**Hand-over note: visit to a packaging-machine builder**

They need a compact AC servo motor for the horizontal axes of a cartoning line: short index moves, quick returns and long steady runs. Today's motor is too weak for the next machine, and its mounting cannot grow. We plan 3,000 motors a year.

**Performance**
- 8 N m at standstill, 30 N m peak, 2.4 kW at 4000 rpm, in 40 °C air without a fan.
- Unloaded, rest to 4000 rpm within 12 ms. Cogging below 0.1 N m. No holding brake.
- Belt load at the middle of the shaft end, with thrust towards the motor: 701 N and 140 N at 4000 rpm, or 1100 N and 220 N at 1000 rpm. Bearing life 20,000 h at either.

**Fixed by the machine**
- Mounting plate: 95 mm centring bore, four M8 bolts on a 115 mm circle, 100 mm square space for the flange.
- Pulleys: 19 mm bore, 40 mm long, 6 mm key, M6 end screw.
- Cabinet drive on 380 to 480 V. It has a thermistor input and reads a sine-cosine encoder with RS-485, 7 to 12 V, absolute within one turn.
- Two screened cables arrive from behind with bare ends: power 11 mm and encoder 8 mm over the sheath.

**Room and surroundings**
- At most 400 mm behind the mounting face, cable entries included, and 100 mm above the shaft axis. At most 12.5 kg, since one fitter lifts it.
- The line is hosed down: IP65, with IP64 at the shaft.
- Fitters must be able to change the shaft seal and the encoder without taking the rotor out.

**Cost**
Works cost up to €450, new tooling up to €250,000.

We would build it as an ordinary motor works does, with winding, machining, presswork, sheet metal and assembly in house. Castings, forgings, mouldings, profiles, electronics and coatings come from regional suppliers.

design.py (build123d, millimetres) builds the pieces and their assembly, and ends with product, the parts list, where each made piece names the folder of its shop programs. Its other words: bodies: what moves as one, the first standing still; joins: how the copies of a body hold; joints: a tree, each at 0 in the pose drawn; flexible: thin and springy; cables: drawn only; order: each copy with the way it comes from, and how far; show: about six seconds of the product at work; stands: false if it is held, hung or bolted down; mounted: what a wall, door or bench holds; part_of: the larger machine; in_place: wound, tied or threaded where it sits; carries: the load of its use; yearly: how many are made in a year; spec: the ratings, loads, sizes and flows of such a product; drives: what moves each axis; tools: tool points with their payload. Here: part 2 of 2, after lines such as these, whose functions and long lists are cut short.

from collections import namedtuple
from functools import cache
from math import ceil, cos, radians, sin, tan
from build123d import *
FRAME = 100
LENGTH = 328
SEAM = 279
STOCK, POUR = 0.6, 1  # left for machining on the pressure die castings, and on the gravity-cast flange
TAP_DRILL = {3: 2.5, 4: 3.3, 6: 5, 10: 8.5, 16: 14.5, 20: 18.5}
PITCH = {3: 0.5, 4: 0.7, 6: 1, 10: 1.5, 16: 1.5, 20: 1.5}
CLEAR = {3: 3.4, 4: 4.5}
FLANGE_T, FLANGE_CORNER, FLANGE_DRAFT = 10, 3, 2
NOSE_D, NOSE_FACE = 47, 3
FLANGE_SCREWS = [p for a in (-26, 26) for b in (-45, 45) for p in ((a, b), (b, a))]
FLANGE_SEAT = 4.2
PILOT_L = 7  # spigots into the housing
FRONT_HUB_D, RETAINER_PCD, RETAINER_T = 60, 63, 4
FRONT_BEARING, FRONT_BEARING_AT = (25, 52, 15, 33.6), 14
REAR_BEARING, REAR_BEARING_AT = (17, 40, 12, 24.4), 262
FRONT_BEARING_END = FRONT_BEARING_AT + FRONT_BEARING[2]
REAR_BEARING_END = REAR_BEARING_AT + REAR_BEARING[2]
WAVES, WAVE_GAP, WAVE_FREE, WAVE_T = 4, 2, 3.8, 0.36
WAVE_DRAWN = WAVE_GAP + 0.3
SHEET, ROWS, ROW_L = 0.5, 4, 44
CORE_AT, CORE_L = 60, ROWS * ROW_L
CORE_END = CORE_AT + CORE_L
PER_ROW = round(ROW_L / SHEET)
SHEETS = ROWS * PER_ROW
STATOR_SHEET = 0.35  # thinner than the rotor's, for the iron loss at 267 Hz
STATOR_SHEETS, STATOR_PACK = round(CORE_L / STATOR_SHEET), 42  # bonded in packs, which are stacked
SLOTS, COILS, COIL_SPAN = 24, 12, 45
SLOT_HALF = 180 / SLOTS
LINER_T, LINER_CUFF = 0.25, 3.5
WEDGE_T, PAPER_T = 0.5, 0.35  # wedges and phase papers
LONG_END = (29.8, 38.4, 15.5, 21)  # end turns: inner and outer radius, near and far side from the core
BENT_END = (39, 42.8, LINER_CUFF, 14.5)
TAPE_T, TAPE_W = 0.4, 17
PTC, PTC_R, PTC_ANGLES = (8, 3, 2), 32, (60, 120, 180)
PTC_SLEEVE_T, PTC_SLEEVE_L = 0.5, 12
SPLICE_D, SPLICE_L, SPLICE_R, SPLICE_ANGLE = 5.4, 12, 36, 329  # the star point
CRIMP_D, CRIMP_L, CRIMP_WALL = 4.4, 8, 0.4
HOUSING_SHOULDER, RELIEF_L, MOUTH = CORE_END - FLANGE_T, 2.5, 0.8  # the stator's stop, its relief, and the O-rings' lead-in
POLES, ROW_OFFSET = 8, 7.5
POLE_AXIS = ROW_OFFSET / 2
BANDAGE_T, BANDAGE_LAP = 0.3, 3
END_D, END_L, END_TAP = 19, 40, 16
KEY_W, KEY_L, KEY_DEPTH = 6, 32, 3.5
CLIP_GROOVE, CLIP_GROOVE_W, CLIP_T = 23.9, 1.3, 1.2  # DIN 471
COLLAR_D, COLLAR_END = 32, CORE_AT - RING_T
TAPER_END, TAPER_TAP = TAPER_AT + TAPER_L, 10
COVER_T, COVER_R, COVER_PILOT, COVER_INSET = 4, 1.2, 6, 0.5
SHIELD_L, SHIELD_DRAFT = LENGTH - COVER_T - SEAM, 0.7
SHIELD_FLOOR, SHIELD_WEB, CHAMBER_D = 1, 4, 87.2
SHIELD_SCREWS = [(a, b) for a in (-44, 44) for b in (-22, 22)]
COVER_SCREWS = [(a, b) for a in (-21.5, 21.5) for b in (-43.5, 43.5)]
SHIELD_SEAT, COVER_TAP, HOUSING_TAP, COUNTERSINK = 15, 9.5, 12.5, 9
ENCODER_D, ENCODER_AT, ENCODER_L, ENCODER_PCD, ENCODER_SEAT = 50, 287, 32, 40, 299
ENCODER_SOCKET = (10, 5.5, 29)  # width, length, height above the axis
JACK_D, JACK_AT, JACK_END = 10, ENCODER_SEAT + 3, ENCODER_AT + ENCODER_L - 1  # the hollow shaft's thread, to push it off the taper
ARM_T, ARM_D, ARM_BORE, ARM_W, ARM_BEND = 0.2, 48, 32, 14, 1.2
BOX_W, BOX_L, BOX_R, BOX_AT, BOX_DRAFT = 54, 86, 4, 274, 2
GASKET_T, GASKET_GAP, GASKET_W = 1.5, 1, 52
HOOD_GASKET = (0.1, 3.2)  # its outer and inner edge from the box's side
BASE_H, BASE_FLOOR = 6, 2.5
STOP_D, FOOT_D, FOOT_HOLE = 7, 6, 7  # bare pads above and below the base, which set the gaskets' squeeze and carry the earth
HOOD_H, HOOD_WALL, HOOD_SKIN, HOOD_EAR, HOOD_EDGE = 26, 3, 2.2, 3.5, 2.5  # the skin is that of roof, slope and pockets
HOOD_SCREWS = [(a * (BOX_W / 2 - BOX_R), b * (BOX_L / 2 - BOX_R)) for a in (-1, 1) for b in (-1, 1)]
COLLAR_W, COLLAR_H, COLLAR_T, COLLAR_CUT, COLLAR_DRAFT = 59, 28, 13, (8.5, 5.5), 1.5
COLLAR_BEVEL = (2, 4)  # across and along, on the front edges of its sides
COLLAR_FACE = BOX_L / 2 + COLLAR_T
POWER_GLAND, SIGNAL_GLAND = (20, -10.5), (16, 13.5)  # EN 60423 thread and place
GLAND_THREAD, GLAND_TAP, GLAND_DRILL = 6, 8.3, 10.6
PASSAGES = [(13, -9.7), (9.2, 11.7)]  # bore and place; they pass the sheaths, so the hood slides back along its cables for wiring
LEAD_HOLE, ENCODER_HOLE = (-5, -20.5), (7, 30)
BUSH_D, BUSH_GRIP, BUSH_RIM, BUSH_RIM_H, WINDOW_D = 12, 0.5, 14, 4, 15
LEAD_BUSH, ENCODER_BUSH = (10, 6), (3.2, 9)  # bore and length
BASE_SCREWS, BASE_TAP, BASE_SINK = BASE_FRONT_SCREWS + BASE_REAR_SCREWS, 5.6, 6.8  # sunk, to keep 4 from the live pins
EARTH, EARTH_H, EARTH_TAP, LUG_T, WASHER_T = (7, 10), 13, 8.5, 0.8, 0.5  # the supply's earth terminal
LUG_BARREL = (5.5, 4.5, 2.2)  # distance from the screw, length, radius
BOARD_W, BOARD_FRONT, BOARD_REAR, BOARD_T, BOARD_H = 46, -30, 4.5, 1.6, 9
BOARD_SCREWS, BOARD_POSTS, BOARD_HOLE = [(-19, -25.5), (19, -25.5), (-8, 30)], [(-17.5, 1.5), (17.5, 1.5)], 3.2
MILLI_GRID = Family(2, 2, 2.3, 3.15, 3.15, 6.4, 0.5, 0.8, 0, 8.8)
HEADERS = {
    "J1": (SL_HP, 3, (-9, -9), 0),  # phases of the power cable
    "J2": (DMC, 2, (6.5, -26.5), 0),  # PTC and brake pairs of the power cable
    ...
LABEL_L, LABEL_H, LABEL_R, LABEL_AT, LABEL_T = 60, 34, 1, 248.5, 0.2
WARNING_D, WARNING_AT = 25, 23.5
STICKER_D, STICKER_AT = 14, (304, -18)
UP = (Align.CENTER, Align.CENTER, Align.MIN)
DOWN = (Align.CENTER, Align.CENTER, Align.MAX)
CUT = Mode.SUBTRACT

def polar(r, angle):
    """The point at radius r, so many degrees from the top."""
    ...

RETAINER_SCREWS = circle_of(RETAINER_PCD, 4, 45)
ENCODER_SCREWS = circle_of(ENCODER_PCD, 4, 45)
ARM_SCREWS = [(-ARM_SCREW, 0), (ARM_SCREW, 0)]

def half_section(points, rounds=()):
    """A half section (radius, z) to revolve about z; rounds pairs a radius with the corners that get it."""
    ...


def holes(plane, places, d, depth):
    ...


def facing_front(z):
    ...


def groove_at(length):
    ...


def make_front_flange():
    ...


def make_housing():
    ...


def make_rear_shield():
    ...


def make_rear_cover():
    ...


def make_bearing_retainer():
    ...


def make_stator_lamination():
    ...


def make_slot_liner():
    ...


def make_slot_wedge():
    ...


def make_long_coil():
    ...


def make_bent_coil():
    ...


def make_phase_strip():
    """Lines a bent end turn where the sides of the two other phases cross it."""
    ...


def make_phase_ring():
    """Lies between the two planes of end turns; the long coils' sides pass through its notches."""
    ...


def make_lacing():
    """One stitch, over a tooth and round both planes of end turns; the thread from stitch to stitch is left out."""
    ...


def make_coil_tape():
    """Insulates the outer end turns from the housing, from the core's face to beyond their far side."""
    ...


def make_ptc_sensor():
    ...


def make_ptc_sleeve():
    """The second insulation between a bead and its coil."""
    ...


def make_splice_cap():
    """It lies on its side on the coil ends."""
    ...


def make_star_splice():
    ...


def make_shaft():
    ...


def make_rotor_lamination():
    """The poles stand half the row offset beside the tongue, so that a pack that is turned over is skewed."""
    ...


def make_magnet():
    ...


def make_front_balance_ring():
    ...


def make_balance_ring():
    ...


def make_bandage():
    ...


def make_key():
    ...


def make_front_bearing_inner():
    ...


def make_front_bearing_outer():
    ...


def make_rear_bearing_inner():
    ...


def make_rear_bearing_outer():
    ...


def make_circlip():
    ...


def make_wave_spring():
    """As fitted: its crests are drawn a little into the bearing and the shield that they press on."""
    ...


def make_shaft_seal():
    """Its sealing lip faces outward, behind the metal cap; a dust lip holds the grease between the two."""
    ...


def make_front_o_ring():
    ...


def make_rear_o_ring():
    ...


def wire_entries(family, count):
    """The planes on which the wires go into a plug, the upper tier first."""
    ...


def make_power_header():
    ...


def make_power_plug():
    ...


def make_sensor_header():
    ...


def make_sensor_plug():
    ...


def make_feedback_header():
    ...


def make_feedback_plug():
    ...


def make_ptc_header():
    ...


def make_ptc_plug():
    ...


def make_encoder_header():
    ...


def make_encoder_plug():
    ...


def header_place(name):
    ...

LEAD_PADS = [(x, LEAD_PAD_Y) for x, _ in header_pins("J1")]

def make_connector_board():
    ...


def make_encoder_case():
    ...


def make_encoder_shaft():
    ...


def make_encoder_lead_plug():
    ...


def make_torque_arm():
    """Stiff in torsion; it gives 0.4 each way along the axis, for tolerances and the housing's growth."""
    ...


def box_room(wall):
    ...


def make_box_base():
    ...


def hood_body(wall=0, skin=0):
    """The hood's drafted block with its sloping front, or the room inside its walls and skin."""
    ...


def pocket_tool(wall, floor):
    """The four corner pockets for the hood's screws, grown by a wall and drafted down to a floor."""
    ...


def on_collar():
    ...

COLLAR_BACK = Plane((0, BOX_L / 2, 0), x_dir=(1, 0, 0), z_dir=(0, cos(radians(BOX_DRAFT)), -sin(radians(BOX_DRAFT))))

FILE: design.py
def collar_fronts():
    """The planes that bound the collar in front, each facing into it: its back and the bevels of its sides and shoulders."""
    (across, along), (a, b) = COLLAR_BEVEL, COLLAR_CUT
    bevels = []
    for side in (-1, 1):
        corner = COLLAR_BACK.origin - COLLAR_BACK.y_dir * (COLLAR_H - b) + Vector(side * COLLAR_W / 2, 0, 0)
        for outward in (Vector(side, 0, 0), Vector(side * b, 0, a).normalized()):
            bevels.append(Plane(corner + COLLAR_BACK.z_dir * along, z_dir=COLLAR_BACK.z_dir * across - outward * along))
    return [COLLAR_BACK, *bevels]


@cache
def hood_room():
    with BuildPart() as room:
        add(hood_body(HOOD_WALL, HOOD_SKIN))
        add(pocket_tool(HOOD_SKIN, -1), mode=CUT)
    return room.part


@cache
def box_hood_casting():
    with BuildPart() as collar:
        with BuildSketch(on_collar().offset(-COLLAR_T)) as octagon:
            w, h, (a, b) = COLLAR_W / 2, COLLAR_H / 2, COLLAR_CUT
            Polygon((w, b - h), (w, h - b), (w - a, h), (a - w, h), (-w, h - b), (-w, b - h), (a - w, -h), (w - a, -h), align=None)
            fillet(octagon.vertices(), 3)
        extrude(amount=COLLAR_T, taper=COLLAR_DRAFT)
        fillet(collar.edges().group_by(Axis.Y)[-1], 1.5)
        for plane in collar_fronts():
            split(bisect_by=plane)
    with BuildPart() as hood:
        add(hood_body())
        split(bisect_by=COLLAR_BACK, keep=Keep.BOTTOM)
        add(pocket_tool(0, HOOD_EAR), mode=CUT)
        add(collar.part)
        add(hood_room(), mode=CUT)
        for size, x in (POWER_GLAND, SIGNAL_GLAND):
            with Locations(on_collar()), Locations((x, 0)):
                r = TAP_DRILL[size] / 2 - 0.3
                Cone(r - 0.35, r, GLAND_DRILL - 0.3, align=DOWN, mode=CUT)
        with Locations(on_collar()), Locations((2.6, -8.6), (2.6, 8.6)):
            Cone(2.3, 2.8, COLLAR_T - 3.2, align=DOWN, mode=CUT)
        with BuildSketch(Plane.XZ.offset(-COLLAR_FACE).shift_origin(on_collar().origin)):
            with GridLocations(COLLAR_W - 8.5, 0, 2, 1):
                SlotOverall(14, 3.2, rotation=90)
        extrude(amount=COLLAR_T - 3.2, taper=3, mode=CUT)
        for d, x in PASSAGES:
            with Locations(on_collar().offset(1 - GLAND_DRILL)), Locations((x, 0)):
                Cone(d / 2 - 0.3, d / 2, 9, align=DOWN, mode=CUT)
    return hood.part


def make_box_hood():
    with BuildPart() as hood:
        add(box_hood_casting())
        holes(Plane.XY.offset(HOOD_EAR), HOOD_SCREWS, CLEAR[4], HOOD_EAR)
        for size, x in (POWER_GLAND, SIGNAL_GLAND):
            holes(on_collar(), [(x, 0)], size, GLAND_TAP)
            holes(on_collar(), [(x, 0)], TAP_DRILL[size], GLAND_DRILL)
    return hood.part


def make_base_gasket():
    with BuildPart() as gasket:
        with BuildSketch():
            RectangleRounded(GASKET_W, BOX_L, BOX_R)
            with Locations(LEAD_HOLE, ENCODER_HOLE):
                Circle(WINDOW_D / 2, mode=CUT)
            with Locations(*BASE_SCREWS):
                Circle(FOOT_HOLE / 2, mode=CUT)
        extrude(amount=GASKET_T)
    return gasket.part


def make_hood_gasket():
    with BuildPart() as gasket:
        extrude(box_room(HOOD_GASKET[0]), GASKET_T)
        extrude(box_room(HOOD_GASKET[1]), GASKET_T, mode=CUT)
    return gasket.part


def grommet(bore, length):
    r, hole = (BUSH_D + BUSH_GRIP) / 2, bore / 2
    with BuildPart() as bush:
        revolve(half_section([(hole, -length), (r - 0.5, -length), (r, 1 - length), (r, 0), (BUSH_RIM / 2, 0), (BUSH_RIM / 2, BUSH_RIM_H),
                              (hole, BUSH_RIM_H)], [(0.8, [(hole, BUSH_RIM_H)])]), Axis.Z)
    return bush.part


def make_lead_grommet():
    return grommet(*LEAD_BUSH)


def make_encoder_grommet():
    return grommet(*ENCODER_BUSH)


def gland(size, flats, length):
    """Threaded body, cap nut and sealing insert, shut by its dust disc until a cable is fitted."""
    with BuildPart() as part:
        revolve(half_section([(0, -GLAND_THREAD), (size / 2 - 0.7, -GLAND_THREAD), (size / 2, 0.7 - GLAND_THREAD), (size / 2, 7),
                              (flats / 2 - 0.2, 7), (flats / 2 - 0.2, length), (0, length)], [(3.5, [(flats / 2 - 0.2, length)])]), Axis.Z)
        for z, high in ((0, 3.5), (7.5, length - 12.5)):
            with BuildSketch(Plane.XY.offset(z)):
                RegularPolygon(flats / 2, 6, major_radius=False, rotation=30)
                Circle(flats * 0.55, mode=Mode.INTERSECT)
            extrude(amount=high)
        holes(Plane.XY.offset(length), [(0, 0)], size * 0.6, 2)
        holes(facing_front(-GLAND_THREAD), [(0, 0)], size * 0.65, length)
    return part.part


def make_power_gland():
    return gland(POWER_GLAND[0], 22, 22)


def make_signal_gland():
    return gland(SIGNAL_GLAND[0], 18, 19)


def make_earth_lug():
    start, length, r = LUG_BARREL
    with BuildPart() as lug:
        with BuildSketch():
            Circle(4)
            Rectangle(3.6, 7, align=(Align.CENTER, Align.MIN))
            Circle(2.15, mode=CUT)
        extrude(amount=LUG_T)
        with BuildSketch(Plane((0, start, r), x_dir=(1, 0, 0), z_dir=(0, 1, 0))):
            Circle(r)
            Circle(1.4, mode=CUT)
        extrude(amount=length)
    return lug.part


def make_earth_washer():
    with BuildPart() as washer:
        with BuildSketch():
            Circle(4.5)
            Circle(2.15, mode=CUT)
        extrude(amount=WASHER_T)
    return washer.part


# Labels

def make_rating_label():
    with BuildPart() as label:
        with BuildSketch():
            RectangleRounded(LABEL_L, LABEL_H, LABEL_R)
        extrude(amount=LABEL_T)
    return label.part


def sticker(d):
    with BuildPart() as label:
        Cylinder(d / 2, LABEL_T, align=UP)
    return label.part


def make_warning_sticker():
    return sticker(WARNING_D)


def make_test_sticker():
    return sticker(STICKER_D)


# Screws

def shank(d, length):
    return [(d / 2, -length + 0.12 * d), (0.38 * d, -length), (0, -length)]


def hex_socket(top, flats, depth):
    with BuildSketch(Plane.XY.offset(top)) as hexagon:
        RegularPolygon(flats / 2, 6, major_radius=False)
    extrude(hexagon.sketch, -depth, mode=CUT)


def cap_screw(d, length):
    r, flats = {3: (2.75, 2.5), 4: (3.5, 3)}[d]
    with BuildPart() as screw:
        revolve(half_section([(0, d), (r - 0.1 * d, d), (r, 0.9 * d), (r, 0), (d / 2, 0), *shank(d, length)]), Axis.Z)
        hex_socket(d, flats, 0.55 * d)
    return screw.part


def pan_screw(d, length):
    r, high = {3: (2.8, 2.4), 4: (4, 3.1)}[d]
    with BuildPart() as screw:
        revolve(half_section([(0, high), (r, high), (r, 0), (d / 2, 0), *shank(d, length)], [(0.55 * high, [(r, high)])]), Axis.Z)
        with Locations((0, 0, high)), PolarLocations(0, 2, angular_range=180):
            Box(d, 0.2 * d, 0.55 * high, align=DOWN, mode=CUT)
    return screw.part


def sunk_screw(d, length):
    r, flats = 1.12 * d, {3: 2, 4: 2.5}[d]
    with BuildPart() as screw:
        revolve(half_section([(0, 0), (r, 0), (d / 2, d / 2 - r), *shank(d, length)]), Axis.Z)
        hex_socket(0, flats, 0.45 * d)
    return screw.part


def make_flange_screw():
    return cap_screw(4, 16)


def make_retainer_screw():
    """A button head, which keeps its distance from the coil ends."""
    with BuildPart() as screw:
        revolve(half_section([(0, 2.2), (1.55, 2.2), (3.45, 0.9), (3.8, 0.3), (3.8, 0), (2, 0), *shank(4, 12)]), Axis.Z)
        hex_socket(2.2, 2.5, 1.3)
    return screw.part


def make_shield_screw():
    return cap_screw(4, 25)


def make_encoder_screw():
    return cap_screw(4, 16)


def make_hood_screw():
    return cap_screw(4, 10)


def make_base_screw():
    return sunk_screw(3, 8)


def make_small_screw():
    return pan_screw(3, 6)


def make_earth_screw():
    return pan_screw(4, 8)


def make_cover_screw():
    return sunk_screw(4, 12)


# Where things lie in the product

MOTOR = Plane((0, 0, FRAME / 2), x_dir=(-1, 0, 0), z_dir=(0, 1, 0)).location
BASE_Z = FRAME + GASKET_GAP
HOOD_Z = BASE_Z + BASE_H + GASKET_GAP
BOARD_TOP = BASE_Z + BOARD_H + BOARD_T
CORE_MID = CORE_AT + CORE_L / 2
OVER = Rot(0, 180, 0)


def at(station, place=(0, 0), turn=0):
    return MOTOR * Location((*place, station), (0, 0, turn))


def in_box(z, place=(0, 0)):
    return Location((place[0], BOX_AT + place[1], z))


def on_board(name):
    return in_box(BOARD_TOP) * header_place(name)


def on_side(station, height, lean=0):
    inset = (station - SEAM + STOCK) * tan(radians(lean))
    return Location((FRAME / 2 - inset, station, FRAME / 2 + height), (0, 0, lean)) * Plane.YZ.location


def at_both_ends(distance, angles):
    """Places so far out from each face of the core, the front's first."""
    return [at(CORE_AT - distance, turn=a) * OVER for a in angles] + [at(CORE_END + distance, turn=a) for a in angles]


def rotor_sheet(k):
    """Every other pack is turned over."""
    return at(CORE_AT + (k + 1) * SHEET) * OVER if k // PER_ROW % 2 else at(CORE_AT + k * SHEET)


def magnet_place(row, pole):
    return at(CORE_AT + row * ROW_L, turn=pole * 360 / POLES + POLE_AXIS * (-1) ** row)


SLOT_ANGLES = [SLOT_HALF + k * 360 / SLOTS for k in range(SLOTS)]
LONG_ANGLES = [k * 720 / COILS for k in range(COILS // 2)]
BENT_ANGLES = [a + 360 / COILS for a in LONG_ANGLES]
LACE_ANGLES = [(k + 0.5) * 360 / COILS for k in range(COILS)]
LONG_FACE, BENT_FACE = CORE_END + LONG_END[3], CORE_END + BENT_END[3]
PTC_PLACES = [at(LONG_FACE, polar(PTC_R, a), a) for a in PTC_ANGLES]
SPLICE_PLACE = at(LONG_FACE, polar(SPLICE_R, SPLICE_ANGLE), SPLICE_ANGLE + 180)

if __name__ == "__main__":
    stator_lamination, rotor_lamination, magnet = make_stator_lamination(), make_rotor_lamination(), make_magnet()
    liner, wedge, long_coil, bent_coil, ptc = make_slot_liner(), make_slot_wedge(), make_long_coil(), make_bent_coil(), make_ptc_sensor()
    phase_strip, phase_ring, lacing, ptc_sleeve = make_phase_strip(), make_phase_ring(), make_lacing(), make_ptc_sleeve()
    coil_tape, rear_o_ring = make_coil_tape(), make_rear_o_ring()
    flange_screw, retainer_screw, shield_screw = make_flange_screw(), make_retainer_screw(), make_shield_screw()
    cover_screw, hood_screw, base_screw, small_screw = make_cover_screw(), make_hood_screw(), make_base_screw(), make_small_screw()
    assembly = Compound(children=[
        at(FLANGE_T) * make_housing(),  # Housing-1
        at(0) * make_front_flange(),  # Front flange-1
        at(SEAM) * make_rear_shield(),  # Rear shield-1
        at(SEAM + SHIELD_L) * make_rear_cover(),  # Rear cover-1
        *[at(FLANGE_SEAT, p) * OVER * flange_screw for p in FLANGE_SCREWS],  # Flange screw
        *[at(SEAM + SHIELD_SEAT, p) * shield_screw for p in SHIELD_SCREWS],  # Shield screw
        *[at(LENGTH - 0.02, p) * cover_screw for p in COVER_SCREWS],  # Cover screw
        at(FLANGE_T + groove_at(PILOT_L)) * make_front_o_ring(),  # Front O-ring-1
        at(SEAM - groove_at(PILOT_L)) * rear_o_ring,  # Rear O-ring-1
        at(SEAM + SHIELD_L - groove_at(COVER_PILOT)) * rear_o_ring,  # Rear O-ring-2
        *[at(CORE_END - k * STATOR_SHEET) * stator_lamination for k in range(STATOR_SHEETS, 0, -1)],  # Stator lamination
        *[at(CORE_AT - LINER_CUFF, turn=a) * liner for a in SLOT_ANGLES],  # Slot liner
        *[at(CORE_AT - LINER_CUFF, turn=a) * wedge for a in SLOT_ANGLES],  # Slot wedge
        *[at(CORE_MID, turn=a) * long_coil for a in LONG_ANGLES],  # Long coil
        *[at(CORE_MID, turn=a) * bent_coil for a in BENT_ANGLES],  # Bent coil
        *[place * phase_strip for place in at_both_ends(0, BENT_ANGLES)],  # Phase strip
        *[place * phase_ring for place in at_both_ends(BENT_END[3], [0])],  # Phase ring
        *[place * lacing for place in at_both_ends(0, LACE_ANGLES)],  # Lacing
        *[place * coil_tape for place in at_both_ends(0, [0])],  # Coil tape
        *[place * ptc_sleeve for place in PTC_PLACES],  # PTC sleeve
        *[place * ptc for place in PTC_PLACES],  # PTC sensor
        SPLICE_PLACE * make_splice_cap(),  # Splice cap-1
        SPLICE_PLACE * make_star_splice(),  # Star splice-1
        at(0) * make_shaft(),  # Shaft-1
        at(-END_L / 2, (0, END_D / 2 - KEY_DEPTH)) * make_key(),  # Key-1
        at(COLLAR_END) * make_front_balance_ring(),  # Front balance ring-1
        at(CORE_END) * make_balance_ring(),  # Balance ring-1
        *[rotor_sheet(k) * rotor_lamination for k in range(SHEETS)],  # Rotor lamination
        *[magnet_place(row, pole) * magnet for row in range(ROWS) for pole in range(POLES)],  # Magnet
        at(CORE_AT - BANDAGE_LAP) * make_bandage(),  # Bandage-1
        at(FRONT_BEARING_AT) * make_front_bearing_inner(),  # Front bearing inner-1
        at(FRONT_BEARING_AT) * make_front_bearing_outer(),  # Front bearing outer-1
        at(REAR_BEARING_AT) * make_rear_bearing_inner(),  # Rear bearing inner-1
        at(REAR_BEARING_AT) * make_rear_bearing_outer(),  # Rear bearing outer-1
        at(FRONT_BEARING_AT - CLIP_T - 0.05) * make_circlip(),  # Circlip-1
        at(FRONT_BEARING_END) * make_bearing_retainer(),  # Bearing retainer-1
        *[at(FRONT_BEARING_END + RETAINER_T, p) * retainer_screw for p in RETAINER_SCREWS],  # Retainer screw
        at(NOSE_FACE) * make_shaft_seal(),  # Shaft seal-1
        at(REAR_BEARING_END - (WAVE_DRAWN - WAVE_GAP) / 2) * make_wave_spring(),  # Wave spring-1
        at(ENCODER_AT) * make_encoder_case(),  # Encoder case-1
        at(0) * make_encoder_shaft(),  # Encoder shaft-1
        at(ENCODER_SEAT) * make_encoder_screw(),  # Encoder screw-1
        at(ENCODER_AT) * make_encoder_lead_plug(),  # Encoder lead plug-1
        at(ENCODER_AT) * make_torque_arm(),  # Torque arm-1
        *[at(ENCODER_AT - ARM_T, p) * OVER * small_screw for p in ENCODER_SCREWS],  # Small screw
        *[at(SEAM + SHIELD_FLOOR + ARM_T, p) * small_screw for p in ARM_SCREWS],  # Small screw
        in_box(FRAME, LEAD_HOLE) * make_lead_grommet(),  # Lead grommet-1
        in_box(FRAME, ENCODER_HOLE) * make_encoder_grommet(),  # Encoder grommet-1
        in_box(BASE_Z - (GASKET_T + GASKET_GAP) / 2) * make_base_gasket(),  # Base gasket-1
        in_box(BASE_Z) * make_box_base(),  # Box base-1
        *[in_box(BASE_Z + BASE_FLOOR - 0.04, p) * base_screw for p in BASE_SCREWS],  # Base screw
        in_box(BOARD_TOP - BOARD_T) * make_connector_board(),  # Connector board-1
        *[in_box(BOARD_TOP, p) * small_screw for p in BOARD_SCREWS],  # Small screw
        on_board("J1") * make_power_header(),  # Power header-1
        on_board("J1") * make_power_plug(),  # Power plug-1
        on_board("J2") * make_sensor_header(),  # Sensor header-1
        on_board("J2") * make_sensor_plug(),  # Sensor plug-1
        on_board("J3") * make_feedback_header(),  # Feedback header-1
        on_board("J3") * make_feedback_plug(),  # Feedback plug-1
        on_board("J6") * make_encoder_header(),  # Encoder header-1
        on_board("J6") * make_encoder_plug(),  # Encoder plug-1
        on_board("J5") * make_ptc_header(),  # PTC header-1
        on_board("J5") * make_ptc_plug(),  # PTC plug-1
        in_box(BASE_Z + EARTH_H, EARTH) * make_earth_lug(),  # Earth lug-1
        in_box(BASE_Z + EARTH_H + LUG_T, EARTH) * make_earth_washer(),  # Earth washer-1
        in_box(BASE_Z + EARTH_H + LUG_T + WASHER_T, EARTH) * make_earth_screw(),  # Earth screw-1
        in_box(BASE_Z + BASE_H) * make_hood_gasket(),  # Hood gasket-1
        in_box(HOOD_Z) * make_box_hood(),  # Box hood-1
        *[in_box(HOOD_Z + HOOD_EAR, p) * hood_screw for p in HOOD_SCREWS],  # Hood screw
        in_box(HOOD_Z, (POWER_GLAND[1], 0)) * on_collar().location * make_power_gland(),  # Power gland-1
        in_box(HOOD_Z, (SIGNAL_GLAND[1], 0)) * on_collar().location * make_signal_gland(),  # Signal gland-1
        on_side(LABEL_AT, 0) * make_rating_label(),  # Rating label-1
        Location((0, WARNING_AT, FRAME)) * make_warning_sticker(),  # Warning sticker-1
        on_side(*STICKER_AT, SHIELD_DRAFT) * make_test_sticker(),  # Test sticker-1
    ])


# Wiring

FORWARD, BACK, UPWARD, DOWNWARD = (0, -1, 0), (0, 1, 0), (0, 0, 1), (0, 0, -1)
LEAD_X, LEAD_Y = LEAD_HOLE[0], BOX_AT + LEAD_HOLE[1]
ENCODER_X, ENCODER_Y = ENCODER_HOLE[0], BOX_AT + ENCODER_HOLE[1]
LEAD_D, LINK_D, PTC_LEAD_D, ENCODER_LEAD_D = 2, 1.6, 1.5, 3
CORE_D, PAIR_D, SIGNAL_D, FERRULE = 2.8, 1.8, 1.1, 6  # the cores of the machine's cables, and their straight ends
BEND = 3.3  # radius of a bend, in diameters
PHASES = {-30: "black PTFE", 0: "red PTFE", 30: "white PTFE"}  # the first coil of U, V and W
SLEEVED = "yellow silicone"


def along_stator(angle, way=1):
    return way * cos(radians(angle)), 0, -way * sin(radians(angle))


def round_stator(r, angle, station, way=1):
    """A point behind the core, and the direction round the axis there."""
    return (r * sin(radians(angle)), station, FRAME / 2 + r * cos(radians(angle))), along_stator(angle, way)


def on_bent_coil(angle, way=1):
    return round_stator(41, angle, BENT_FACE + PAPER_T + LINK_D / 2, way)


def on_long_coil(angle, depth):
    """On its rim, so far before its rear face."""
    return round_stator(LONG_END[1] + LINK_D / 2, angle, LONG_FACE - depth)


def in_grommet(x, y, z):
    return (LEAD_X + x, LEAD_Y + y, FRAME + z), UPWARD


def entries(name):
    """The places where wires go into a plug."""
    return [tuple((on_board(name) * plane.location).position) for plane in wire_entries(*HEADERS[name][:2])]


def arch(start, end, d):
    """Up at start, over, and down to end."""
    start, end, r = Vector(start), Vector(end), BEND * d
    way = Vector(end.X - start.X, end.Y - start.Y, 0).normalized()
    level = max(start.Z, end.Z)
    points = [(tuple(start), UPWARD)]
    for p, step, angles in ((start, r, (45, 90)), (end, -r, (90, 135) if (end - start).dot(way) > 2 * r + 1 else (135,))):
        for s, c in ((sin(radians(a)), cos(radians(a))) for a in angles):
            points.append((tuple(Vector(p.X, p.Y, level + r * s) + way * (step - r * c)), tuple(way * s + Vector(0, 0, c))))
    return *points, (tuple(end), DOWNWARD)


def cable(d, finish, *points):
    return {"d": d, "finish": finish, "through": [["frame", list(p), list(way)] for p, way in points]}


def coil_link(a, finish):
    """From the coil at that angle to the next of its phase, a quarter turn on, in one of two lanes under the lacing."""
    if a % 60:
        return cable(LINK_D, finish, on_bent_coil(a + 18), on_long_coil(a + 36, 4.9), on_long_coil(a + 72, 4.7))
    return cable(LINK_D, finish, on_long_coil(a + 18, 2.9), on_long_coil(a + 47, 2.9), round_stator(40.9, a + 60, LONG_FACE - 3.9), on_bent_coil(a + 72))


def into_splice(seat):
    """The way into one of the three seats of the splice."""
    y, z = polar(0.95, seat)
    return [(tuple((SPLICE_PLACE * Location((x, y, SPLICE_D / 2 + z))).position), along_stator(SPLICE_ANGLE))
            for x in (-SPLICE_L / 2, SPLICE_L / 2 - 1 - CRIMP_WALL)]


def phase_lead(pad, finish, bearing, *start):
    """From a phase's first coil up through the grommet, and in an arch on that bearing down into its pad."""
    end = Vector(pad[0], BOX_AT + pad[1], BOARD_TOP)
    return cable(LEAD_D, finish, *start, *arch(end + Vector(polar(2 * BEND * LEAD_D, bearing)), end, LEAD_D))


def on_beads(angle, way=1):
    return round_stator(PTC_R, angle, LONG_FACE + PTC_SLEEVE_T + PTC[2] / 2, way)


def ptc_lead(side, entry, angles):
    """From an end of the chain of beads round the coil ends, up the grommet and over the sensor header to its plug."""
    return cable(PTC_LEAD_D, SLEEVED, *(on_beads(a, -side) for a in angles), in_grommet(0.8 * side, 4.4, -10),
                 in_grommet(2.6 + 0.7 * side, 2.4 - side, BUSH_RIM_H), *arch((LEAD_X + 5.8, entry[1] + 2.5, entry[2] + 0.5), entry, PTC_LEAD_D))


def supply_core(d, finish, passage, place, end, straight):
    """A core of the machine's cable, from the gland through its place in the passage and an S-bend, to a straight end in its terminal."""
    x, z = PASSAGES[passage][1] + place[0], HOOD_Z + COLLAR_H / 2 + place[1]
    wall, ferrule = Vector(x, BOX_AT + BOX_L / 2 - 2, z), Vector(end) + Vector(BACK) * straight
    chord = (ferrule - wall).normalized()
    turn = (wall + ferrule) / 2, chord * 2 * chord.dot(Vector(FORWARD)) - Vector(FORWARD)
    return cable(d, finish, ((x, BOX_AT + COLLAR_FACE - GLAND_THREAD, z), FORWARD), (wall, FORWARD), turn, (ferrule, FORWARD), (end, FORWARD))


LUG_MOUTH = (EARTH[0], BOX_AT + EARTH[1] + LUG_BARREL[0] + LUG_BARREL[1], BASE_Z + EARTH_H + LUG_BARREL[2])
J6_TOP = (HEADERS["J6"][2][0], BOX_AT + HEADERS["J6"][2][1], BOARD_TOP + MILLI_GRID.plug_h)
U_PAD, V_PAD, W_PAD = LEAD_PADS

# Supply rails and what they reach; all come from the cabinet drive, which also holds the fuses and the safe-torque-off input.
#   Motor: three phases to 480 V, 6.6 A at standstill, 28 A peak; M20 gland, J1 (29 A), the pads J4, leads U, V, W of 1.5 mm2, four coils each,
#     the star splice.
#   Earth: the power cable's green and yellow core goes straight to the earth screw in the box base, through no plug or track; from there over
#     bare, screwed faces to housing, shields and hood. The glands take the cables' screens.
#   Temperature: the drive's PTC input, 2.5 V, 1 mA; J2.1 and J2.2, J5, three beads in series. Beads and leads have a 4 kV sleeve over their
#     own insulation, and their copper lies 6 or more from the phases' and the encoder's. J2.3 and J2.4 (24 V brake) are unused.
#   Encoder: 7 to 12 V, 80 mA, sine, cosine and RS-485; M16 gland, J3, J6, an eight-core lead to the encoder's socket.
# The machine's two cables pass their glands with bare ends. Their sheaths reach through the hood's passages and keep the cores off the metal;
# only the cores are drawn, from the glands inward
cables = [
    *[supply_core(CORE_D, "black plastic", 0, place, end, FERRULE) for place, end in zip(((-3.6, -1.2), (-0.6, -3.2), (2.5, -2.5)), entries("J1"))],
    supply_core(CORE_D, "green plastic", 0, (4, 1.4), LUG_MOUTH, 0.5),
    *[supply_core(PAIR_D, "white plastic", 0, place, end, 2 * FERRULE) for place, end in zip(((-1, 3.6), (1.2, 3.6)), entries("J2"))],
    *[supply_core(SIGNAL_D, "grey plastic", 1, (1.2 * (k % 4) - 1, 0.7 - 1.4 * (k // 4)), end, FERRULE) for k, end in enumerate(entries("J3"))],
    phase_lead(U_PAD, PHASES[-30], 217, on_bent_coil(-40), round_stator(41.5, -18, LONG_FACE - 0.6), in_grommet(-2.6, 1.6, -3)),
    phase_lead(V_PAD, PHASES[0], 193, ((LEAD_X, LEAD_Y + 0.7, FRAME / 2 + LONG_END[1] - 0.3), UPWARD), in_grommet(0, 0.5, -6)),
    phase_lead(W_PAD, PHASES[30], 172, on_bent_coil(40, -1), round_stator(41.5, 18, LONG_FACE - 0.6, -1),
               round_stator(40, 8, LONG_FACE - 0.8, -1), in_grommet(2.1, 0.4, -3)),
    *[coil_link(first + 90 * k, finish) for first, finish in PHASES.items() for k in range(3)],
    cable(LINK_D, PHASES[-30], on_long_coil(260, 2.9), round_stator(40.6, 283, LONG_FACE + 0.4), *into_splice(0)),
    cable(LINK_D, PHASES[0], on_bent_coil(260), round_stator(42.6, 284, LONG_FACE - 1.6), *into_splice(120)),
    cable(LINK_D, PHASES[30], round_stator(SPLICE_R - 1, 292, LONG_FACE + LINK_D / 2), *into_splice(240)),
    ptc_lead(-1, entries("J5")[1], (PTC_ANGLES[-1] + 7, *range(PTC_ANGLES[-1] + 20, 341, 20))),
    ptc_lead(1, entries("J5")[0], (PTC_ANGLES[0] - 7, *range(PTC_ANGLES[0] - 20, 0, -17))),
    *[cable(PTC_LEAD_D, SLEEVED, *(on_beads(a + step) for step in (7, 30, 53))) for a in PTC_ANGLES[:-1]],
    cable(ENCODER_LEAD_D, "grey PTFE", ((ENCODER_X, ENCODER_Y, FRAME / 2 + ENCODER_SOCKET[2] + 2.5), UPWARD),
          *arch((ENCODER_X, ENCODER_Y, J6_TOP[2]), J6_TOP, ENCODER_LEAD_D)),
]


def copies(name, count, first=1):
    return [f"{name}-{k}" for k in range(first, first + count)]


def put(names, way, travel):
    return {"put": [names] if isinstance(names, str) else names, "from": list(way), "travel": travel}


def thread(male, size, start, end):
    return {"male": male, "d": size, "pitch": PITCH[size], "from": list(start), "to": list(end)}


def made(folder, material, finish):
    return {"folder": folder, "material": material, "finish": finish}


def bought(name, material, finish, grams, **more):
    return {"bought": name, "material": material, "finish": finish, "grams": grams, **more}


def coil_in_slot(k):
    """Odd slots hold the second side of the coil before them, even slots the first side of the one after."""
    coil_number = ((k - 1) // 2 if k % 2 else k // 2 + 1) % COILS
    return f"{'Bent' if coil_number % 2 else 'Long'} coil-{coil_number // 2 + 1}"


def stacked(names):
    return [{"put": names[:1]}, *[put(name, BACK, 1) for name in names[1:]]]


def core_pack(row):
    sheets, poles = copies("Rotor lamination", PER_ROW, row * PER_ROW + 1), copies("Magnet", POLES, row * POLES + 1)
    return {"group": f"pack {row + 1}", "steps": [*stacked(sheets), put(poles, BACK, ROW_L + 2)]}


BLACK, BRIGHT = "black paint", "stainless steel"
ENCODER = "single-turn sine-cosine encoder, 1024 periods, RS-485, 7 to 12 V, hollow taper shaft with M10 jacking thread"
SPLICE = "insulated closed-end crimp terminal, 6 mm2, 600 V, 150 C"
COIL_WIRE = "enamelled copper wire class H, 2 x 0.8 mm, 22 turns, 480 V 6.6 A"
stator_sheets, rotor_sheets = copies("Stator lamination", STATOR_SHEETS), copies("Rotor lamination", SHEETS)
stator_packs = {f"stator pack {k // STATOR_PACK + 1}": stator_sheets[k:k + STATOR_PACK] for k in range(0, STATOR_SHEETS, STATOR_PACK)}
liners, wedges, magnets = copies("Slot liner", SLOTS), copies("Slot wedge", SLOTS), copies("Magnet", ROWS * POLES)
long_coils, bent_coils = copies("Long coil", COILS // 2), copies("Bent coil", COILS // 2)
strips, stitches = copies("Phase strip", 2 * len(BENT_ANGLES)), copies("Lacing", 2 * len(LACE_ANGLES))
balance_rings = ["Front balance ring-1", "Balance ring-1"]
connectors = {"Power": BACK, "Sensor": BACK, "Feedback": BACK, "Encoder": UPWARD, "PTC": UPWARD}

product = {
    "name": "AC servo motor, 100 mm flange, 8 N m, 4000 rpm",
    "yearly": 3000,
    "part_of": "packaging machine",
    "pieces": {
        "Housing": made("housing", "aluminium 6063-T6", BLACK),
        "Front flange": made("front_flange", "aluminium A356", "aluminium"),
        "Rear shield": made("rear_shield", "aluminium A380", BLACK),
        "Rear cover": made("rear_cover", "aluminium A380", BLACK),
        "Box base": made("box_base", "aluminium A380", BLACK),
        "Box hood": made("box_hood", "aluminium A380", BLACK),
        "Shaft": made("shaft", "steel C45", "steel"),
        "Stator lamination": made("stator_lamination", "electrical steel M270-35A", "steel"),
        "Rotor lamination": made("rotor_lamination", "electrical steel M400-50A", "steel"),
        "Slot liner": {**made("slot_liner", "PET", "white plastic"), "flexible": True},
        "Slot wedge": made("slot_wedge", "PET", "white plastic"),
        "Phase strip": made("phase_strip", "PET", "white plastic"),
        "Phase ring": made("phase_ring", "PET", "white plastic"),
        "Front balance ring": made("front_balance_ring", "brass C360", "brass"),
        "Balance ring": made("balance_ring", "brass C360", "brass"),
        "Bearing retainer": made("bearing_retainer", "steel C45", "zinc steel"),
        "Torque arm": {**made("torque_arm", "stainless spring steel 301", BRIGHT), "flexible": True},
        "Base gasket": made("base_gasket", "foam", "black rubber"),  # closed-cell silicone sponge
        "Hood gasket": made("hood_gasket", "foam", "black rubber"),  # closed-cell silicone sponge, self-adhesive on its underside
        "Connector board": made("connector_board", "FR4", "green plastic"),
        "Rating label": made("rating_label", "PET", "white plastic"),
        "Warning sticker": made("warning_sticker", "PET", "white plastic"),
        "Test sticker": made("test_sticker", "PET", "light grey plastic"),
        "Long coil": bought(COIL_WIRE + ", straight ends", "copper", "copper", 95),
        "Bent coil": bought(COIL_WIRE + ", bent ends", "copper", "copper", 90),
        "Lacing": bought("flat polyester lacing tape 1.6 x 0.3, class F", "PET", "white plastic", 0.03),
        "Coil tape": bought(f"aramid insulating tape {TAPE_W} wide, class H, two laps", "aramid paper", "#e8dfc0 plastic", 1.7),
        "PTC sensor": bought("PTC thermistor bead 130 C, DIN 44082, with shrink cap and PTFE leads, 2.5 kV", "ceramic", "blue plastic", 0.3),

        "PTC sleeve": bought("silicone-glass insulating sleeving 2.5 x 0.5, class H, 4 kV", "glass fibre", "yellow plastic", 0.1),
        "Star splice": bought(SPLICE, "copper", "tin", 0.4),
        "Splice cap": bought(SPLICE, "PA46", "white plastic", 0.2),
        "Magnet": bought("NdFeB arc magnet N38UH, 15.6 x 3 x 44, nickel plated", "NdFeB", "nickel", 12.5),
        "Bandage": bought("glass-fibre banding tape with epoxy, class H", "glass fibre", "#d8cf9a plastic", 15),
        "Key": bought("parallel key DIN 6885 A 6 x 6 x 32", "steel C45", "steel", 8.6),
        # Both bearings are sealed and greased; balls, cage and seals are one with the outer ring
        "Front bearing inner": {"bought": "BEARING 6205"},
        "Front bearing outer": {"bought": "BEARING 6205"},
        "Rear bearing inner": {"bought": "BEARING 6203"},
        "Rear bearing outer": {"bought": "BEARING 6203"},
        "Circlip": bought("circlip DIN 471 25 x 1.2", "spring steel", "blackened steel", 2, flexible=True),
        "Wave spring": bought(f"wave spring washer 33 x 39.4 x {WAVE_T}, free height {WAVE_FREE}, 100 N at {WAVE_GAP}", "spring steel",
                              "blackened steel", 1, flexible=True),
        "Shaft seal": bought("radial shaft seal DIN 3760 CS 24 x 37 x 7 FKM, metal case and cap, greased", "rubber FKM", BRIGHT, 12),
        "Front O-ring": {"bought": "ORING 87x1.5", "material": "rubber FKM"},
        "Rear O-ring": {"bought": "ORING 85x1.5", "material": "rubber FKM"},
        "Encoder case": bought(ENCODER, "aluminium", "aluminium", 120, threads=[thread(False, 3, (*p, 0), (*p, 7)) for p in ENCODER_SCREWS]),
        "Encoder shaft": bought(ENCODER, "stainless steel 303", BRIGHT, 26,
                                threads=[thread(False, JACK_D, (0, 0, JACK_END), (0, 0, JACK_AT))]),
        "Encoder lead plug": bought("crimp plug 2 x 4 poles, 2 mm, keyed", "PA6 V0", "black plastic", 0.5),
        "Power header": bought("board header SL 7.62HP/03/90G, 630 V 29 A", "PBT V0", "black plastic", 2.4),
        "Power plug": bought("screw plug BLZ 7.62HP/03/180, 630 V 29 A, 4 mm2", "PBT V0", "black plastic", 8),
        "Sensor header": bought("board header DMC 1.5/2-G1-3.5, 2 x 2 poles, 160 V 8 A", "PA6 V0", "black plastic", 1.1),
        "Sensor plug": bought("push-in plug DFMC 1.5/2-ST-3.5, 2 x 2 poles, 160 V 8 A, 1.5 mm2", "PA6 V0", "green plastic", 2.4),
        "Feedback header": bought("board header DMC 0.5/4-G1-2.54, 2 x 4 poles, 160 V 6 A", "PA6 V0", "black plastic", 0.8),
        "Feedback plug": bought("push-in plug DFMC 0.5/4-ST-2.54, 2 x 4 poles, 160 V 6 A, 0.5 mm2", "PA6 V0", "green plastic", 1.7),
        "Encoder header": bought("board header Molex Milli-Grid 87831, 2 x 4 poles, 125 V 2 A, 105 C", "PA6-GF30 V0", "black plastic", 0.5),
        "Encoder plug": bought("crimp plug Molex Milli-Grid 51110, 2 x 4 poles, keyed, 125 V 2 A, 105 C", "PBT-GF30 V0", "black plastic", 0.4),
        "PTC header": bought("board header Molex Micro-Latch 53253-0270, 125 V 2 A, 105 C", "PA6 V0", "white plastic", 0.1),
        "PTC plug": bought("crimp plug Molex Micro-Latch 51065-0200, 125 V 2 A, 105 C", "PA6 V0", "white plastic", 0.1),
        "Earth lug": bought("ring terminal M4, 2.5 mm2", "copper", "tin", 0.7),
        "Lead grommet": bought("grommet sleeve 12 x 10", "silicone", "black rubber", 0.6),
        "Encoder grommet": bought("slit grommet 12 x 3.2", "silicone", "black rubber", 1.8),
        "Power gland": bought("EMC cable gland M20 x 1.5 with O-ring and dust disc, IP68", "brass", "nickel", 34,
                              threads=[thread(True, POWER_GLAND[0], (0, 0, 0), (0, 0, -GLAND_THREAD))]),
        "Signal gland": bought("EMC cable gland M16 x 1.5 with O-ring and dust disc, IP68", "brass", "nickel", 21,
                               threads=[thread(True, SIGNAL_GLAND[0], (0, 0, 0), (0, 0, -GLAND_THREAD))]),
        "Flange screw": {"bought": "ISO4762 M4x16", "finish": BRIGHT},
        "Retainer screw": {"bought": "ISO7380 M4x12"},
        "Shield screw": {"bought": "ISO4762 M4x25"},
        "Cover screw": {"bought": "ISO10642 M4x12", "finish": BRIGHT},
        "Encoder screw": {"bought": "ISO4762 M4x16"},
        "Hood screw": {"bought": "ISO4762 M4x10", "finish": BRIGHT},
        "Base screw": {"bought": "ISO10642 M3x8"},
        "Small screw": {"bought": "ISO7045 M3x6"},
        "Earth washer": {"bought": "DIN137 M4"},
        "Earth screw": {"bought": "ISO7045 M4x8"},
    },
    "bodies": {
        "frame": ["Housing-1"],
        "rotor": ["Shaft-1", "Key-1", *balance_rings, *rotor_sheets, *magnets, "Bandage-1", "Circlip-1",
                  "Front bearing inner-1", "Rear bearing inner-1", "Encoder shaft-1", "Encoder screw-1"],
    },
    "joins": [
        *[[a, b, "glue"] for stack in (stator_sheets, rotor_sheets) for a, b in zip(stack, stack[1:])],  # bonding varnish
        # Shrunk in at 160 C; the last sheets lie in the relief. The retaining compound is no join of its own
        *[[sheet, "Housing-1", "press"] for sheet in stator_sheets[:-ceil(RELIEF_L / STATOR_SHEET)]],
        # Each rotor sheet, magnet, liner and wedge is bonded along its whole length
        *[[sheet, "Shaft-1", "glue"] for sheet in rotor_sheets[::PER_ROW // 2]],
        *[[m, rotor_sheets[k // POLES * PER_ROW + PER_ROW // 2], "glue"] for k, m in enumerate(magnets)],
        *[[liner, stator_sheets[STATOR_SHEETS // 2], "glue"] for liner in liners],  # impregnating resin
        *[[piece[k], coil_in_slot(k), "glue"] for piece in (liners, wedges) for k in range(SLOTS)],
        *[[strip, coil, "glue"] for strip, coil in zip(strips, 2 * bent_coils)],
        *[[ring, coil, "glue"] for ring in copies("Phase ring", 2) for coil in bent_coils],
        *[[stitch, long_coils[round(a / 60) % 6], "tie"] for stitch, a in zip(stitches, 2 * LACE_ANGLES)],
        *[[f"Coil tape-{k // len(LACE_ANGLES) + 1}", stitch, "glue"] for k, stitch in enumerate(stitches)],
        *[[f"PTC sleeve-{k + 1}", long_coils[a // 60], "glue"] for k, a in enumerate(PTC_ANGLES)],
        *[[f"PTC sensor-{k}", f"PTC sleeve-{k}", "glue"] for k in (1, 2, 3)],
        ["Splice cap-1", long_coils[-1], "glue"],
        *[[ring, "Shaft-1", "press"] for ring in balance_rings],
        *[["Bandage-1", ring, "glue"] for ring in balance_rings],
        ["Key-1", "Shaft-1", "press"],
        ["Front bearing inner-1", "Shaft-1", "press"],
        ["Rear bearing inner-1", "Shaft-1", "press"],
        ["Circlip-1", "Shaft-1", "snap"],
        ["Shaft seal-1", "Front flange-1", "press"],
        ["Lead grommet-1", "Housing-1", "press"],
        ["Encoder grommet-1", "Rear shield-1", "press"],
        ["Hood gasket-1", "Box base-1", "glue"],
        *[[f"{kind} header-1", "Connector board-1", "solder"] for kind in connectors],
        *[[f"{kind} plug-1", f"{kind} header-1", "snap"] for kind in connectors],
        ["Encoder lead plug-1", "Encoder case-1", "snap"],
        ["Rating label-1", "Housing-1", "glue"],
        ["Warning sticker-1", "Housing-1", "glue"],
        ["Test sticker-1", "Rear shield-1", "glue"],
    ],
    "joints": [{"name": "shaft", "type": "hinge", "on": "frame", "moves": "rotor", "at": [0, 0, FRAME / 2], "axis": list(FORWARD)}],
    "drives": [{"joint": "shaft", "by": [stator_sheets[STATOR_SHEETS // 2], "Magnet-17"], "rated": 8, "peak": 30, "speed": 24000, "brake": False}],
    "tools": [{"on": "Shaft-1", "at": [0, -END_L / 2, FRAME / 2], "payload_kg": 71.5}],  # a radial load of 701 N at 4000 rpm
    "cables": cables,
    "order": [
        {"put": ["Housing-1"]},
        *[{"group": name, "steps": stacked(sheets)} for name, sheets in stator_packs.items()],
        {"group": "stator", "steps": [
            *stacked([f"@{name}" for name in stator_packs]),
            put(liners, BACK, CORE_L + 5),
            {"put": bent_coils, "in_place": "wound"},
            put(strips[:len(BENT_ANGLES)], FORWARD, 15), put(strips[len(BENT_ANGLES):], BACK, 15),
            put("Phase ring-1", FORWARD, 5), put("Phase ring-2", BACK, 5),
            {"put": long_coils, "in_place": "wound"},
            put(wedges, BACK, CORE_L + LINER_CUFF + LONG_END[3] + 1),
            {"put": stitches, "in_place": "tied"},
            {"put": copies("Coil tape", 2), "in_place": "wound"},
            put(copies("PTC sleeve", 3), BACK, 5),
            *[put(f"PTC sensor-{k + 1}", along_stator(a), PTC_SLEEVE_L) for k, a in enumerate(PTC_ANGLES)],
            put(["Splice cap-1", "Star splice-1"], BACK, 8)]},
        put("@stator", FORWARD, SEAM),
        *[core_pack(row) for row in range(ROWS)],
        {"group": "rotor", "steps": [
            {"put": ["Shaft-1"]},
            put("Front balance ring-1", BACK, TAPER_END - COLLAR_END + 5),
            *[put(f"@pack {row + 1}", BACK, TAPER_END - CORE_AT - row * ROW_L + 5) for row in range(ROWS)],
            put("Balance ring-1", BACK, 60),
            {"put": ["Bandage-1"], "in_place": "wound"},
            put(["Rear bearing inner-1", "Rear bearing outer-1"], BACK, 35)]},
        {"group": "drive end", "steps": [
            {"put": ["Front flange-1"]},
            put("Front O-ring-1", BACK, 25),
            put(["Front bearing inner-1", "Front bearing outer-1"], BACK, 20),
            put("Bearing retainer-1", BACK, 5),
            put(copies("Retainer screw", 4), BACK, 15),
            put("@rotor", BACK, 80),  # a sleeve through the seal's seat backs the bearing's inner ring
            put("Circlip-1", FORWARD, 60)]},
        put("@drive end", FORWARD, TAPER_END),
        put(copies("Flange screw", 8), FORWARD, 25),
        {"group": "rear end", "steps": [{"put": ["Rear shield-1"]}, put("Rear O-ring-1", FORWARD, 20), put("Wave spring-1", FORWARD, 20)]},
        put("@rear end", BACK, 35),
        put(copies("Shield screw", 4), BACK, 60),
        {"group": "encoder", "steps": [
            {"put": ["Encoder case-1", "Encoder shaft-1"]},
            put("Torque arm-1", FORWARD, 10),
            put(copies("Small screw", 4), FORWARD, 10),
            put("Encoder lead plug-1", UPWARD, 8)]},
        put("@encoder", BACK, 50),
        put("Encoder screw-1", BACK, 45),
        put(copies("Small screw", 2, 5), BACK, 55),
        {"group": "cover", "steps": [{"put": ["Rear cover-1"]}, put("Rear O-ring-2", FORWARD, 10)]},
        put("@cover", BACK, 12),
        put(copies("Cover screw", 4), BACK, 15),
        put(["Lead grommet-1", "Encoder grommet-1"], UPWARD, 12),
        put("Base gasket-1", UPWARD, 5),
        put("Box base-1", UPWARD, 5),
        put(copies("Base screw", 4), UPWARD, 20),
        put("Hood gasket-1", UPWARD, 15),
        {"group": "board", "steps": [
            {"put": ["Connector board-1"]},
            put([f"{kind} header-1" for kind in connectors], UPWARD, 6)]},
        put("@board", UPWARD, 12),
        put(copies("Small screw", 3, 7), UPWARD, 25),
        put("Earth lug-1", UPWARD, 15),
        put("Earth washer-1", UPWARD, 15),
        put("Earth screw-1", UPWARD, 20),
        *[put(f"{kind} plug-1", way, 9) for kind, way in connectors.items()],
        {"group": "hood", "steps": [{"put": ["Box hood-1"]}, put(["Power gland-1", "Signal gland-1"], BACK, 10)]},
        put("@hood", UPWARD, 25),
        put(copies("Hood screw", 4), UPWARD, 40),
        put("Shaft seal-1", FORWARD, 55),
        put("Key-1", UPWARD, 8),
        put(["Rating label-1", "Test sticker-1"], (1, 0, 0), 3),
        put("Warning sticker-1", UPWARD, 3),
    ],
    "show": [
        {"move": {"shaft": 90}, "seconds": 0.7},
        {"move": {"shaft": 180}, "seconds": 0.7},
        {"move": {"shaft": 360}, "seconds": 0.9},
        {"move": {"shaft": 0}, "seconds": 1.2},
        {"move": {"shaft": 1440}, "seconds": 2.5, "steady": True},
    ],
    "stands": False,
    "mounted": ["Front flange-1"],
    "carries": [{"on": ["Shaft-1"], "newtons": 701}],
    "spec": {
        "grams": 10000,
        "size": [FRAME, None, None],
        "mates": [["Front flange-1", "PCD 115"], ["Shaft-1", "M6"]],
        "volts": 480, "watts": 2400,
        "ip": 65,  # the housing's; the shaft's passage is rated IP64
        "loads": [{"joint": "shaft", "newton_metres": 30},
                  {"on": "Shaft-1", "newtons": 1100, "way": list(DOWNWARD), "at": [0, -END_L / 2, FRAME / 2]},
                  {"on": "Shaft-1", "newtons": 220, "way": list(BACK), "at": [0, -END_L, FRAME / 2]}],
    },
}
